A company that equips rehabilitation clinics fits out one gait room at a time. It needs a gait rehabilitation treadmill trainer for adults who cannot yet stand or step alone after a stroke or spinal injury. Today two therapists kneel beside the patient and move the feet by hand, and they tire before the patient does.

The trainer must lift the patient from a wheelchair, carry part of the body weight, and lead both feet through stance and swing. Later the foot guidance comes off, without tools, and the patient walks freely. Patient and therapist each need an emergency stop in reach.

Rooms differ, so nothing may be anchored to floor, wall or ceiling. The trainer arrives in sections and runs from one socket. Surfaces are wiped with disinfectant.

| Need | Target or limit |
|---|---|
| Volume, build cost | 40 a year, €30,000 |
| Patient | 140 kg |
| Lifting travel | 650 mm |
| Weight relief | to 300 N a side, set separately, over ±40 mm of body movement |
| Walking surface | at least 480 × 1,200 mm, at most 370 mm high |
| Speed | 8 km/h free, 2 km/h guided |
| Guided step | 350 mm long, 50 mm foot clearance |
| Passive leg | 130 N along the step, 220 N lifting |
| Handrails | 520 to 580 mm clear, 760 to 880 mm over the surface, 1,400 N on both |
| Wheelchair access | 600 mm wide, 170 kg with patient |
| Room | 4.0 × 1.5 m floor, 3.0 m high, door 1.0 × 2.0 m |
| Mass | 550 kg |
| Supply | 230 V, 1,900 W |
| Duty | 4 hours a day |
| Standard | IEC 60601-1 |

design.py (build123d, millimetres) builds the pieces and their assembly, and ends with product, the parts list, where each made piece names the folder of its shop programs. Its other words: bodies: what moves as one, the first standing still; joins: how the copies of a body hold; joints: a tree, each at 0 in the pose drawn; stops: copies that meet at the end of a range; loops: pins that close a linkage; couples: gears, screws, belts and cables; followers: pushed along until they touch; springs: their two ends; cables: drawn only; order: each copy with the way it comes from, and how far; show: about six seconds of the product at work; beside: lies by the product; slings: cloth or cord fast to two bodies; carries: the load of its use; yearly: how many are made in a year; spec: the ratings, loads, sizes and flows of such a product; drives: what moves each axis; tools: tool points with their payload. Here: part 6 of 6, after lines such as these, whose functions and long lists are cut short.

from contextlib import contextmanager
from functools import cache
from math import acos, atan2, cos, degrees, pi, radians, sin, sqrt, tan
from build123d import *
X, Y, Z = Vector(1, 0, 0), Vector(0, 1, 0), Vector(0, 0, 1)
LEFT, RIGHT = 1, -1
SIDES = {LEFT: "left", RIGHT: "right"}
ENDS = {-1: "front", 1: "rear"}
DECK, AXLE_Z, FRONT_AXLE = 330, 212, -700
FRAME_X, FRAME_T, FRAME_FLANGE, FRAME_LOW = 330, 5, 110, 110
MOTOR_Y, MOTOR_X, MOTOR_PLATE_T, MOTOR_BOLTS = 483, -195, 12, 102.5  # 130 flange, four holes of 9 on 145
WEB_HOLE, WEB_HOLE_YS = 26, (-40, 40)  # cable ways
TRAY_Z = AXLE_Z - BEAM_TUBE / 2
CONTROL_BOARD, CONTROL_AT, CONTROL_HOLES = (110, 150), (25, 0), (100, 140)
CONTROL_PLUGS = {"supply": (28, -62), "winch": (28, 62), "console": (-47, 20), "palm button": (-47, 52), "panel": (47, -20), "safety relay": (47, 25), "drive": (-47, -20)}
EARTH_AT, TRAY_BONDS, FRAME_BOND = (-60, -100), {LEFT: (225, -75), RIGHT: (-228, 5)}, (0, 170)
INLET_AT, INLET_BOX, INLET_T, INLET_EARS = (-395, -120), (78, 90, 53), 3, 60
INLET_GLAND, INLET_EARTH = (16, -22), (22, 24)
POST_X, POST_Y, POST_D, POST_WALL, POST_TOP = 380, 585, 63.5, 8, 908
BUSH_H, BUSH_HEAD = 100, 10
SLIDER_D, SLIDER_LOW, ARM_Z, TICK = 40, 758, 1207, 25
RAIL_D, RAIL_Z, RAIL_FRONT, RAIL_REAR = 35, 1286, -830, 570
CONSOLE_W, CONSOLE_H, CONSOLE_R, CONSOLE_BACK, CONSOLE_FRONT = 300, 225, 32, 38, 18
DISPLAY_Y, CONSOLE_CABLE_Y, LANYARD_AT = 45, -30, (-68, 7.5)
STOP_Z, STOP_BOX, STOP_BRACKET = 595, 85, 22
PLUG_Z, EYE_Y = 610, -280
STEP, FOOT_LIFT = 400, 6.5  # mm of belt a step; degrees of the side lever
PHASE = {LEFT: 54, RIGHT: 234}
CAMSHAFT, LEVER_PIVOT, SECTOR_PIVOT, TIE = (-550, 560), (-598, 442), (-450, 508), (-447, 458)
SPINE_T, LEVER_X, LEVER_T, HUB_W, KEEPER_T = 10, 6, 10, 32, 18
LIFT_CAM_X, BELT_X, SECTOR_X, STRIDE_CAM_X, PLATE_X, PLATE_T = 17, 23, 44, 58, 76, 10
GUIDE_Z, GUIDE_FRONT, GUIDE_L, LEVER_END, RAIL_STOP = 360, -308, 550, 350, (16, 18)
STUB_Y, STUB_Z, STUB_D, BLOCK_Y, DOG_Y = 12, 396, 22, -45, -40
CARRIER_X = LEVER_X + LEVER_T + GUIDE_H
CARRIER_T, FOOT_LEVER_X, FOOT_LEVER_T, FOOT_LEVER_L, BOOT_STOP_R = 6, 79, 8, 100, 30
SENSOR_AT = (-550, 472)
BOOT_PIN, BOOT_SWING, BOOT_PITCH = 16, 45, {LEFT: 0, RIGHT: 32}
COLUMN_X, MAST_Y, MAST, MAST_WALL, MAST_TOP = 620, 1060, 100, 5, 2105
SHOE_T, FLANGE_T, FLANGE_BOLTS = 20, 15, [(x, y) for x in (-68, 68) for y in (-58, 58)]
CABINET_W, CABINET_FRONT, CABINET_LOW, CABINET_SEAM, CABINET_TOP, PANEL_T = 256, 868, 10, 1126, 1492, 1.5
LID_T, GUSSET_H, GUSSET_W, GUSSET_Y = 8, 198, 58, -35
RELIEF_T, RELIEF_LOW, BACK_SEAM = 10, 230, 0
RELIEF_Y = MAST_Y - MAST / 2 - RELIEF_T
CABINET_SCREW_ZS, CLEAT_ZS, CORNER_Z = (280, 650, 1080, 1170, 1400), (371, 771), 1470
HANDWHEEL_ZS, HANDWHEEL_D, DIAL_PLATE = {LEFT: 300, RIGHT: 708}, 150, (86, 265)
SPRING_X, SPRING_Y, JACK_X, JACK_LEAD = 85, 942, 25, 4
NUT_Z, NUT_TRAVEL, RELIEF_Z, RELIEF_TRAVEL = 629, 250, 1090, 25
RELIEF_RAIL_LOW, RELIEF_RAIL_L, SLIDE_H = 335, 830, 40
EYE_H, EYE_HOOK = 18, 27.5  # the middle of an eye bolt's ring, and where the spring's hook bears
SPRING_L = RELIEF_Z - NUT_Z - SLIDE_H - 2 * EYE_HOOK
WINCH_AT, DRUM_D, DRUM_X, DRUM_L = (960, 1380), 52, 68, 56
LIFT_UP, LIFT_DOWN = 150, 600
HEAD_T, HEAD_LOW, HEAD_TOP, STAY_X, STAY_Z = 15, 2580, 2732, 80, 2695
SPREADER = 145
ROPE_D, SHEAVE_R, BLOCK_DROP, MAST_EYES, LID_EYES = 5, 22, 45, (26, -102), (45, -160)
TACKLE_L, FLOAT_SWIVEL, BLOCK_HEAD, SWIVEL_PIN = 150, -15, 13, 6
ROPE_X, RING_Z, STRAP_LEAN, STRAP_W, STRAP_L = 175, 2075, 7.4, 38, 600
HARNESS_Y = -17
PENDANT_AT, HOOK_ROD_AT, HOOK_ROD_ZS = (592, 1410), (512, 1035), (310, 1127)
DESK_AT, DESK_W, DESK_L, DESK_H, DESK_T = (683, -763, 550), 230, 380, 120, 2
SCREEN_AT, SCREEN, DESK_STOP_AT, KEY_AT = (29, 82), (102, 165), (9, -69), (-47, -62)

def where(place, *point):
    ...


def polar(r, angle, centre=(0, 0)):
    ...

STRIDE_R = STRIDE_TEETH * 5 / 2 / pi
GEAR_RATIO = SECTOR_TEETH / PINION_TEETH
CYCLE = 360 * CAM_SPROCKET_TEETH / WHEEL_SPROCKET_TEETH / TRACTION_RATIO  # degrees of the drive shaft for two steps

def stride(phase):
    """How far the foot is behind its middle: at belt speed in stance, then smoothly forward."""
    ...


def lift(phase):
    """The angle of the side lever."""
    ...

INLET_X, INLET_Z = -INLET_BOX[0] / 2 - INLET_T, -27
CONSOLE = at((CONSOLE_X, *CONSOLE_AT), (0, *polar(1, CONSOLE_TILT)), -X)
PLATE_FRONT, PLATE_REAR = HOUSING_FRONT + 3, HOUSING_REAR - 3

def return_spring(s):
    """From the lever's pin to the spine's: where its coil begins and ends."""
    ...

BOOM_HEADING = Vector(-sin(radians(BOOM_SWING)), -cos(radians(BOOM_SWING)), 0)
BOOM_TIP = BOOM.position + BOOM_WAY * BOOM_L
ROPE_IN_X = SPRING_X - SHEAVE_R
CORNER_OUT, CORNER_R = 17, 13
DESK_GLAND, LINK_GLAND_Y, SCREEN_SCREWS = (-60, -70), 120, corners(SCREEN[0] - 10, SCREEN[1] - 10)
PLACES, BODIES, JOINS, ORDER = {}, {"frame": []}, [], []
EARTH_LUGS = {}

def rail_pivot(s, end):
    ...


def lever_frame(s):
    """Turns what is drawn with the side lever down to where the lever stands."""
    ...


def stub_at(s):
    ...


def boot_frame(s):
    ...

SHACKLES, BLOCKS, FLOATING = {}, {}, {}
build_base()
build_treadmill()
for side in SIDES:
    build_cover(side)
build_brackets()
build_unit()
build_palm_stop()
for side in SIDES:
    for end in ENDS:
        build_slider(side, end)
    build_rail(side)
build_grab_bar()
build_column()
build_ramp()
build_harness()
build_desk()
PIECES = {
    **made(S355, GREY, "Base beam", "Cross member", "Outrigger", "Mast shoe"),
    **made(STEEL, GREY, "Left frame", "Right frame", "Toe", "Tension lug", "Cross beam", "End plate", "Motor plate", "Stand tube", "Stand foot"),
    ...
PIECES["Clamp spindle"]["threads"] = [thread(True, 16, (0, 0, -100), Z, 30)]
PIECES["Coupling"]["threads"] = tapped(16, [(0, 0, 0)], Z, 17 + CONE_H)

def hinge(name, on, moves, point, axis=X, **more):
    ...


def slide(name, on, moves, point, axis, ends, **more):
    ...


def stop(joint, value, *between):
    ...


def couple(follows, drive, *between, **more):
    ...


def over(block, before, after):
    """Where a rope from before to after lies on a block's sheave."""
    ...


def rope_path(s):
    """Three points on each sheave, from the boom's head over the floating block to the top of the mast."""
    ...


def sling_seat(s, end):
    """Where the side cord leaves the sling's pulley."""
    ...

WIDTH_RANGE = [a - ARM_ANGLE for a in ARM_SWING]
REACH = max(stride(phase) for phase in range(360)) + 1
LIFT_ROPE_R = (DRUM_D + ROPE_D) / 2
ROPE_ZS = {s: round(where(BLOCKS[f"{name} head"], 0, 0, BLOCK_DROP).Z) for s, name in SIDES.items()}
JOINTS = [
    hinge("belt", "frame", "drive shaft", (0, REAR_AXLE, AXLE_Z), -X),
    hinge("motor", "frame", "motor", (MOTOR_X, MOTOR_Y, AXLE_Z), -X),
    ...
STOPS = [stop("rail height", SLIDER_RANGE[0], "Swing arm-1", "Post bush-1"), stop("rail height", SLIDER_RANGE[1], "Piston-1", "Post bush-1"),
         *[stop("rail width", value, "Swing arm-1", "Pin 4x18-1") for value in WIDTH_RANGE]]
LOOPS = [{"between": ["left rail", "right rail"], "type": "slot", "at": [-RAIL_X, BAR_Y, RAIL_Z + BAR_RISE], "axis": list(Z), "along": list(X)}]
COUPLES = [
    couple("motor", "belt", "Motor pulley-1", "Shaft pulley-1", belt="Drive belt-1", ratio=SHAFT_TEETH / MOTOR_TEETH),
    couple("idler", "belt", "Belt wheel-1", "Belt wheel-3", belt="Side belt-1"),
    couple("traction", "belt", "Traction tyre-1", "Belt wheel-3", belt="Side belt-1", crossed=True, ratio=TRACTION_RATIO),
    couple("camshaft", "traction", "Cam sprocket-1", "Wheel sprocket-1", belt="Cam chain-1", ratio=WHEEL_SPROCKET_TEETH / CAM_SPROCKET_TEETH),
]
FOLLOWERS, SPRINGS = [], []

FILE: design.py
for k, (s, name) in enumerate(SIDES.items(), 1):
    now, raised, x = stride(PHASE[s]), lift(PHASE[s]), COLUMN_X + s * SPRING_X
    JOINTS += [
        hinge(f"{name} sector", "frame", f"{name} sector", (s * SECTOR_X, *SECTOR_PIVOT), range=[degrees((now + e * REACH) / STRIDE_R) / GEAR_RATIO for e in (-1, 1)]),
        hinge(f"{name} pinion", "frame", f"{name} pinion", (s * BELT_X, *LEVER_PIVOT)),
        hinge(f"{name} foot lift", "frame", f"{name} lever", (s * LEVER_X, *LEVER_PIVOT), range=[-raised - 0.05, FOOT_LIFT + 0.05 - raised]),
        slide(f"{name} stride", f"{name} lever", f"{name} carrier", where(lever_frame(s), s * CARRIER_X, stub_at(s)[0] + BLOCK_Y, GUIDE_Z), (0, *polar(1, raised)),
              (-REACH - now, REACH - now)),
        hinge(f"{name} boot", f"{name} carrier", f"{name} boot", where(boot_frame(s), s * FOOT_LEVER_X, 0, 0), range=[-BOOT_PITCH[s], BOOT_SWING - BOOT_PITCH[s]],
              holds_by="load"),
        hinge("rail width" if s == LEFT else "right front arm", "sliders", f"{name} front arm", (s * POST_X, -POST_Y, ARM_Z), -s * Z,
              holds_by=[f"Toothed ring-{4 * k - n}" for n in (3, 2)], **({"range": WIDTH_RANGE} if s == LEFT else {})),
        hinge(f"{name} rear arm", "sliders", f"{name} rear arm", (s * POST_X, POST_Y, ARM_Z), -s * Z, holds_by=[f"Toothed ring-{4 * k - n}" for n in (1, 0)]),
        hinge(f"{name} rail", f"{name} front arm", f"{name} rail", rail_pivot(s, -1), s * Z),
        slide(f"{name} relief setting", "frame", f"{name} nut", (x, RELIEF_Y, NUT_Z), Z, (-NUT_TRAVEL, 0), holds_by=[f"Jack nut-{k}", f"Jack spindle-{k}"]),
        hinge(f"{name} spindle", "frame", f"{name} spindle", (COLUMN_X + s * JACK_X, SPRING_Y, HANDWHEEL_ZS[s]), -Z),
        hinge(f"{name} handwheel", "frame", f"{name} handwheel", (COLUMN_X, SPRING_Y, HANDWHEEL_ZS[s]), s * Y),
        slide(f"{name} relief", "frame", f"{name} relief", (x, RELIEF_Y, RELIEF_Z), Z, (-RELIEF_TRAVEL, RELIEF_TRAVEL), holds_by="load"),
        {**slide(f"{name} lift", "frame", f"{name} hanger", (s * ROPE_X, HARNESS_Y, ROPE_ZS[s]), -Z, (-LIFT_UP, LIFT_DOWN)), "type": "cord"},
        {**hinge(f"{name} sling", "frame", f"{name} sling", sling_seat(s, -1), Y, slack=True), "type": "ball"},
        {**hinge(f"{name} block", "frame", f"{name} block", rope_path(s)[-3], Z, slack=True), "type": "ball"},
    ]
    STOPS += [stop(f"{name} boot", value - BOOT_PITCH[s], f"Pin 6x16-{k}", f"Foot lever-{k}") for value in (0, BOOT_SWING)]
    STOPS += [stop(f"{name} relief setting", value, f"Jack nut-{k}", f"Jack spindle-{k}") for value in (-NUT_TRAVEL, 0)]
    STOPS += [stop(f"{name} relief", e * RELIEF_TRAVEL, f"Relief slide-{k}", f"Buffer-{2 * k - (e > 0)}") for e in (-1, 1)]
    LOOPS += [{"between": [f"{name} rail", f"{name} rear arm"], "at": list(rail_pivot(s, 1)), "axis": list(Z)}]
    COUPLES += [
        couple(f"{name} pinion", f"{name} sector", f"Pinion shaft-{k}", f"Sector-{k}", ratio=-GEAR_RATIO),
        couple(f"{name} stride", f"{name} pinion", f"Stride pulley-{k}", f"Belt dog-{k}", belt=f"Stride belt-{k}", ratio=radians(STRIDE_R)),
        couple(f"{name} spindle", f"{name} relief setting", f"Jack spindle-{k}", f"Jack nut-{k}", ratio=360 / JACK_LEAD, unit=True),
        {"follows": f"{name} lift", "drive": "winch", "ratio": radians(LIFT_ROPE_R), "drum": f"Rope drum-{k}"},
        couple(f"{name} handwheel", f"{name} spindle", f"Jack input-{k}", f"Jack spindle-{k}", ratio=1, unit=True),
    ]
    FOLLOWERS += [{"joint": f"{name} sector", "between": [f"Stride roller-{k}", f"Cam ring-{k}"], "toward": 1},
                  {"joint": f"{name} foot lift", "between": [f"Lift roller-{k}", f"Lift cam-{k}"], "toward": -1}]
    low = NUT_Z + SLIDE_H / 2 + EYE_HOOK
    start, end = return_spring(s)
    SPRINGS += [{"copy": f"{name.title()} return spring-1", "from": [f"{name} lever", list(start)], "to": ["frame", list(end)]}]
    SPRINGS += [{"copy": f"Relief spring-{k}", "from": [f"{name} nut", [x, SPRING_Y, low]], "to": [f"{name} relief", [x, SPRING_Y, low + SPRING_L]]}]


def cable(d, finish, *points, taut=False):
    """A cable through (x, y, z) on the frame, or (body, (x, y, z)); a taut one heads along the longer of the two runs that meet at a point."""
    bodies, places = zip(*[(p[0], Vector(p[1])) if isinstance(tuple(p)[0], str) else ("frame", Vector(p)) for p in points])
    runs = [b - a for a, b in zip(places, places[1:])]
    ways = [a * a.length + b * b.length if taut else a.normalized() + b.normalized() for a, b in zip(runs[:1] + runs, runs + runs[-1:])]
    return {"d": d, "finish": finish, "through": [[b, [round(v, 1) for v in p], [round(v, 3) for v in w.normalized()]] for b, p, w in zip(bodies, places, ways)]}


def coil(points, turns, r=11):
    """A coiled cord along a line of straights."""
    line = Wire.make_polygon(points, close=False)
    return [line @ (k / turns / 4) + Vector(polar(r, 90 * k)) for k in range(4 * turns + 1)]


def lift_rope(s):
    """One rope in four spans: to the carabiner, to the floating block, up the mast, and round the relief slide to the drum."""
    name, x, path = SIDES[s], COLUMN_X + s * SPRING_X, rope_path(s)
    head, lid = (s * ROPE_X, HARNESS_Y, ROPE_ZS[s]), Vector(COLUMN_X + s * ROPE_IN_X, SPRING_Y, CABINET_TOP)
    floating = [(f"{name} block", p) for p in path[-6:-3]]
    slider = [(f"{name} relief", (x + s * a, SPRING_Y, RELIEF_Z + SLIDE_H / 2 + BLOCK_DROP + b)) for a, b in (polar(SHEAVE_R, a) for a in (180, 270, 0))]
    spans = [(head, (f"{name} hanger", (s * ROPE_X, HARNESS_Y, RING_Z + 98))), (head, *path[1:-6], *floating), (path[-3], floating[-1]),
             (*path[-3:], lid + Z * 30, lid - Z * 40, *slider, (x + s * SHEAVE_R, WINCH_AT[0] - LIFT_ROPE_R, WINCH_AT[1]))]
    return [cable(ROPE_D, "black rubber", *span, taut=True) for span in spans]


def tackle(s):
    """Three falls pull the floating block down; the rope turns on the corner block, and is made fast in a clutch."""
    lid, block = BLOCKS[f"{SIDES[s]} lid"], FLOATING[s] * Rot(0, 0, FLOAT_SWIVEL) * Rot(180, 0, 0)
    x, y, clutch = COLUMN_X + CABINET_W / 2, RELIEF_Y + RELIEF_T / 2 + 3.5 * s, CLEAT_ZS[s == LEFT]
    corner = [Vector(x + out, y, z) for out, z in (polar(CORNER_R, angle, (CORNER_OUT, CORNER_Z)) for angle in (46, 23, 0))]
    becket, sheave = where(block, 0, 0, BLOCK_DROP + SHEAVE_R + 4), over(block, where(lid, 0, -SHEAVE_R, BLOCK_DROP), corner[0])
    falls = [where(lid, 0, *polar(SHEAVE_R, angle, (0, BLOCK_DROP))) for angle in range(140, 361, 55)]
    return cable(ROPE_D, "black rubber", becket, *falls, *sheave, *corner, *[(x + 22, y, z) for z in (CLEAT_ZS[1] + 30, clutch - 60)], taut=True)


def stay(s):
    spreader = Vector(COLUMN_X + s * SPREADER, MAST_Y + 40, MAST_TOP + 1.5 * FLANGE_T)
    return cable(ROPE_D, "dark grey paint", (COLUMN_X + s * (MAST / 2 + 15), MAST_Y + GUSSET_Y + LID_T / 2, CABINET_TOP + GUSSET_H - 16), spreader - Z * 25,
                 spreader + Z * 20, spreader + Z * 45 + BOOM_HEADING * 50, (round(BOOM_TIP.X) + s * STAY_X, HEAD_T / 2, STAY_Z), taut=True)


def side_cord(s):
    """From post to post, through the sling's pulley."""
    ties = {end: (s * POST_X, end * (POST_Y - 28), POST_TOP + BUSH_HEAD / 2) for end in ENDS}
    spans = [(ties[end], sling_seat(s, end)) for end in ENDS] + [(sling_seat(s, -1), (f"{SIDES[s]} sling", sling_seat(s, 1)))]
    return [cable(6, "#2a6fb0 plastic", *span) for span in spans]


def into_frame(s, hole, y, z=0):
    """From under a side cover through one of the frame's grommets."""
    through = WEB_HOLE_YS[hole]
    return [(s * 453, y, 90), (s * 453, (y + through) / 2, 150 + z), (s * 400, through, AXLE_Z + z), (s * 320, through, AXLE_Z + z), (s * 270, through, AXLE_Z + 10 + z)]


def from_inlet(aside, up):
    """From the inlet's tags up through the gland, and in by the frame's grommet."""
    gland = Vector(*INLET_AT, FRAME_LOW) + Vector(INLET_GLAND) + Y * aside
    return [INLET_TAGS + Y * 2 * aside, INLET_TAGS + (18, 2 * aside - 8, 0), gland - Z * 10, gland + Z * 30, gland + Z * 42, (-385, -100 + aside, AXLE_Z - 20 + up), *into_frame(RIGHT, 0, 0, up)[2:]]


def board_pin(plug):
    """Down onto a plug of the control board."""
    x, y = CONTROL_PLUGS[plug]
    return [(CONTROL_AT[0] + x, CONTROL_AT[1] + y, TRAY_Z + z) for z in (62, 24)]


def on_rail(*points):
    return [("right rail", p) for p in points]


EARTH, INLET_TAGS = "#9bb81e plastic", Vector(*INLET_AT, FRAME_LOW) + (INLET_X + 30, 0, INLET_Z)
DESK_CABLE = Vector(DESK_AT) + (-DESK_W / 2, *DESK_GLAND)
DESK_LINK = Vector(DESK_AT) + (0, LINK_GLAND_Y, -DESK_H)
DESK_TERMINAL = Vector(DESK_AT) + (*SCREEN_AT, -45)

# Rails and loads; each cable holds all the cores of its load
#   230 V, 8 A: inlet (switch, fuses) - filter - servo drive and power supply; earth to the studs of inlet box and tray, and from the tray to both frames
#   Belt motor, 6 A (18 A peak), and its 24 V brake: servo drive, motor cable; encoder: servo drive, encoder cable
#   24 V, 14.6 A: power supply - control board J1
#   Winch motor, 8 A (9 A at most, with soft start): 10 A fuse - K1 - J2 - winch controller - winch cable, with its limit switches; hand switch: winch controller, coiled cord
#   Stops, two channels: safety relay - J8 - J4 palm button - J5 panel's mushroom - J3 lanyard switch - J8; the panel's key resets it, if K1 has fallen out
#   Safety relay's four contacts: both safe torque off inputs of the drive, the winch controller's enable, and the coil of K1
#   Console, 24 V 0.2 A: J3, white cable; its board makes 5 V for display and keypad
#   Touch panel, 24 V 0.2 A: J5, panel link; step sensor: its lead to the round socket, grey cable, panel link
CABLES = [
    *[span for s in SIDES for span in (*lift_rope(s), tackle(s), stay(s), *side_cord(s))],
    cable(6.5, "black rubber", *from_inlet(1.5, 4), (-245, -80, 212), (-215, -95, 207)),  # mains
    cable(3, EARTH, *from_inlet(-3.25, -5), (-240, -70, 240), (-200, -95, 242), (-112, -100, 236), (-102, -100, 205), *EARTH_LUGS["tray"][::-1]),
    cable(3, EARTH, INLET_TAGS + (0, 10, -6), INLET_TAGS + (6, 16, -12), *EARTH_LUGS["inlet"][::-1]),
    *[cable(4, EARTH, *EARTH_LUGS[f"{name} bond"], (s * 295, TRAY_BONDS[s][1] / 2, 206), *EARTH_LUGS[f"{name} frame"][::-1]) for s, name in SIDES.items()],
    cable(7, "black rubber", (-125, -88, 210), (-95, -88, 225), (-95, -60, 245)),  # filter to drive
    cable(6, "black rubber", (-125, -106, 205), (0, -112, 215), (70, -105, 210), (100, -95, 205)),  # filter to power supply
    cable(10, "#e07818 plastic", (-110, 110, 256), (-100, 190, 258), (-15, 370, 262), (-5, MOTOR_Y - 66, 255), (-5, MOTOR_Y - 62, 225)),  # motor and brake
    cable(6, "#2f8f46 plastic", (-80, 110, 256), (-60, 190, 256), (80, 375, 256), (90, MOTOR_Y - 62, 248), (90, MOTOR_Y - 58, 222)),  # encoder
    cable(5, "grey plastic", (-55, 100, 200), (-42, 102, 199), (-30, 104, 198)),  # brake resistor
    cable(7, "black rubber", (130, -90, 232), (110, -85, 258), *board_pin("supply")),  # 24 V
    cable(5, "grey plastic", (-55, -30, 255), (-35, -28, 262), *board_pin("drive")),  # the drive's speed
    cable(7, "grey plastic", (120, 90, 257), (116, 78, 274), (90, 45, 272), *board_pin("safety relay")),  # both stop channels, reset and K1
    cable(5, "grey plastic", (140, 105, 257), (128, 105, 273), (100, 104, 276), (60, 101, 276), (-20, 95, 274), (-55, 90, 262)),  # safe torque off
    cable(4, "grey plastic", (200, 90, 240), (222, 82, 242), (232, 64, 222)),  # the winch's enable
    cable(7, "black rubber", (214, 58, 222), (200, 58, 252), (110, 58, 256), *board_pin("winch")),  # the winch's supply
    cable(10, "#e6e6e2 plastic", *on_rail(*[where(CONSOLE, 0, CONSOLE_CABLE_Y, z) for z in (12, -30)], (-250, -1040, 1315), (-340, -965, 1240)), (-400, -865, 1044),
          (-428, -790, 680), (-438, -780, 484), (-432, -836, 255), (-415, -818, 112), (-432, -720, 88), (-426, -600, 100), (-426, -330, 100), *into_frame(RIGHT, 1, -250, 4), (-230, 45, 272),
          (-200, 45, 280), (-150, 45, 280), (-75, 45, 280), (-50, 42, 279), *board_pin("console")),  # console
    cable(5, "grey plastic", (-395, -645, STOP_Z - STOP_BOX / 2), (-420, -630, 532), (-462, -590, 500), (-478, -560, 330), (-482, -545, 110), (-455, -540, 84), (-413, -510, 101), (-413, -330, 101),
          *into_frame(RIGHT, 1, -220, -6), (-230, 58, 270), (-200, 58, 278), (-150, 58, 278), (-60, 58, 278), *board_pin("palm button")),  # palm button
    cable(14, "#5a6166 plastic", (0, PLATE_FRONT - 88, PLUG_Z), (5, -815, 595), (60, -830, 535), (140, -789, 514), (305, -770, 524), (420, -764, 526), (470, -782, 513), (505, -815, 486),
          DESK_CABLE - X * 25),  # stepping unit, in spiral wrap as far as the gland
    cable(9, "grey plastic", DESK_CABLE - X * 25, DESK_CABLE + X * 5, DESK_CABLE + X * 30, DESK_TERMINAL + (-40, -30, -30), DESK_TERMINAL + (-20, 0, 0)),
    cable(3, "black rubber", (-PLATE_X - 24.5, *SENSOR_AT), (-104, -552, 490), (-98, -600, 610), (-85, -625, 648), (-40, -645, 650), (0, -648, 622), (0, PLATE_FRONT + PLATE_T, PLUG_Z)),
    cable(4, "grey plastic", Vector(DESK_AT) + (*DESK_STOP_AT, -40), Vector(DESK_AT) + (9, -40, -70), DESK_TERMINAL + (0, -60, -25), DESK_TERMINAL + (0, -40, 0)),  # mushroom
    cable(4, "grey plastic", Vector(DESK_AT) + (*KEY_AT, -40), Vector(DESK_AT) + (-40, -30, -65), DESK_TERMINAL + (-25, -70, -20), DESK_TERMINAL + (-20, -50, 0)),  # key
    cable(8, "#5a6166 plastic", DESK_TERMINAL + (-15, 30, 0), DESK_LINK + Z * 25, DESK_LINK - Z * 50, (660, -560, 60), (600, -400, 6), (560, -250, 40), (500, -150, 78),
          *into_frame(LEFT, 0, -80), (220, -30, 255), *board_pin("panel")),  # panel link
    cable(8, "black rubber", (COLUMN_X, WINCH_AT[0] - 18, WINCH_AT[1] - 215), (612, 900, 1145), (530, 882, 1148), (505, 882, 1115), (504, 882, 1070), (504, 882, 200), (504, 886, 105), (504, 872, 76), (502, 850, 72), (500, 790, 72), (497, 600, 72),
          (494, 260, 72), (492, 200, 72), *into_frame(LEFT, 1, 90, 5), (245, 38, 246), (228, 34, 222)),  # winch
    cable(4, "black rubber", (PENDANT_AT[0], CABINET_FRONT - 10, PENDANT_AT[1] - 68), *coil([(575, 848, 1300), (490, 838, 1123), (472, 846, 908), (478, 848, 380)], 26),
          (482, 840, 200), (482, 830, 110), (482, 815, 82), (482, 785, 72), (482, 740, 72), (482, 600, 72), (480, 220, 72), *into_frame(LEFT, 1, 120, -5), (258, 20, 212), (244, 10, 208)),  # hand switch
    *[cable(d, "grey plastic", *on_rail(*[where(CONSOLE, *p) for p in points])) for d, points in (
        (4, [(50, 38, 21), (50, 40, 33), (50, DISPLAY_Y, 45)]),  # display
        (1, [(-58, -22, 22), (-50, -26, 36), (-8, -37.5, 42), (0, -37.5, 50), (0, -37.5, 56)]),  # keypad
        (3, [(-52, -40, 21), (-58, -44, 34), (-110, -64, 45), (12 - CONSOLE_W / 2, LANYARD_AT[0], CONSOLE_BACK + LANYARD_AT[1])]))],  # lanyard switch
    cable(3, "#2fae8a plastic", *on_rail(where(CONSOLE, -CONSOLE_W / 2 - 14, *LANYARD_AT), (-75, -960, 1320), (-150, -950, 1214), (-200, -1014, 1158), (-200, -1083, 1231),
                                         (-200, -1112, 1290), (-200, -1099, 1351))),  # lanyard
    cable(10, "black rubber", *on_rail((-255, -985, RAIL_Z - 12), (-290, -938, 1226), (-300, -900, 1186), (-300, -856, 1169), (-305, -808, 1189), (-318, -769, 1237),
                                       (-319, -742, 1290), (-300, -725, RAIL_Z + 23))),  # elastic cord
]

product = {
    "name": "Gait trainer with slat treadmill and weight support",
    "yearly": 40,
    "pieces": PIECES,
    "bodies": BODIES,
    "joins": JOINS,
    "joints": JOINTS,
    "stops": STOPS,
    "loops": LOOPS,
    "couples": COUPLES,
    "followers": FOLLOWERS,
    "springs": SPRINGS,
    "slings": [[f"Hip strap-{k}", "left rail", "right rail"] for k in (1, 2)] + [["Vest-1", "left hanger", "right hanger"]],
    "cables": CABLES,
    "drives": [{"joint": "belt", "by": ["Belt motor-1", "Belt motor rotor-1"], "rated": 51, "peak": 150, "speed": 1600, "brake": True},
               {"joint": "winch", "by": ["Winch motor-1", "Winch shaft-1"], "rated": 60, "peak": 67, "speed": 70, "brake": True}],  # its brake is the worm
    "tools": [{"on": f"Carabiner-{k}", "at": [s * ROPE_X, HARNESS_Y, RING_Z], "payload_kg": 80} for k, s in enumerate(SIDES, 1)],
    "order": ORDER,
    "show": [{"move": {"winch": -240, "rail height": -150, "rail width": -15}, "seconds": 0.8},
             {"move": {"winch": 0, "rail height": 0, "rail width": 0, "left relief setting": -40, "right relief setting": -40}, "seconds": 1},
             *[{"move": {"belt": CYCLE / 4 * k, "left boot": 30 * (k % 4 == 2), "right boot": -BOOT_PITCH[RIGHT] * (k % 4 > 0), "left relief": 12 * (-1) ** k,
                         "right relief": 12 * (-1) ** k}, "seconds": 0.55, "steady": True} for k in range(1, 9)]],
    "beside": ["Stand foot-1"],
    "carries": [{"on": ["Slat tread-11", "Slat tread-12", "Slat tread-13"], "newtons": 2500}, {"on": ["Slat tread-16"], "newtons": 1600},
                {"on": ["Step mat-1"], "newtons": 1600}, {"on": ["Shackle block-1", "Shackle block-2"], "newtons": 1600},
                {"on": ["Rail-1", "Rail-2"], "newtons": 1600}],
    "spec": {"grams": 472000, "volts": 230, "watts": 1900},
}
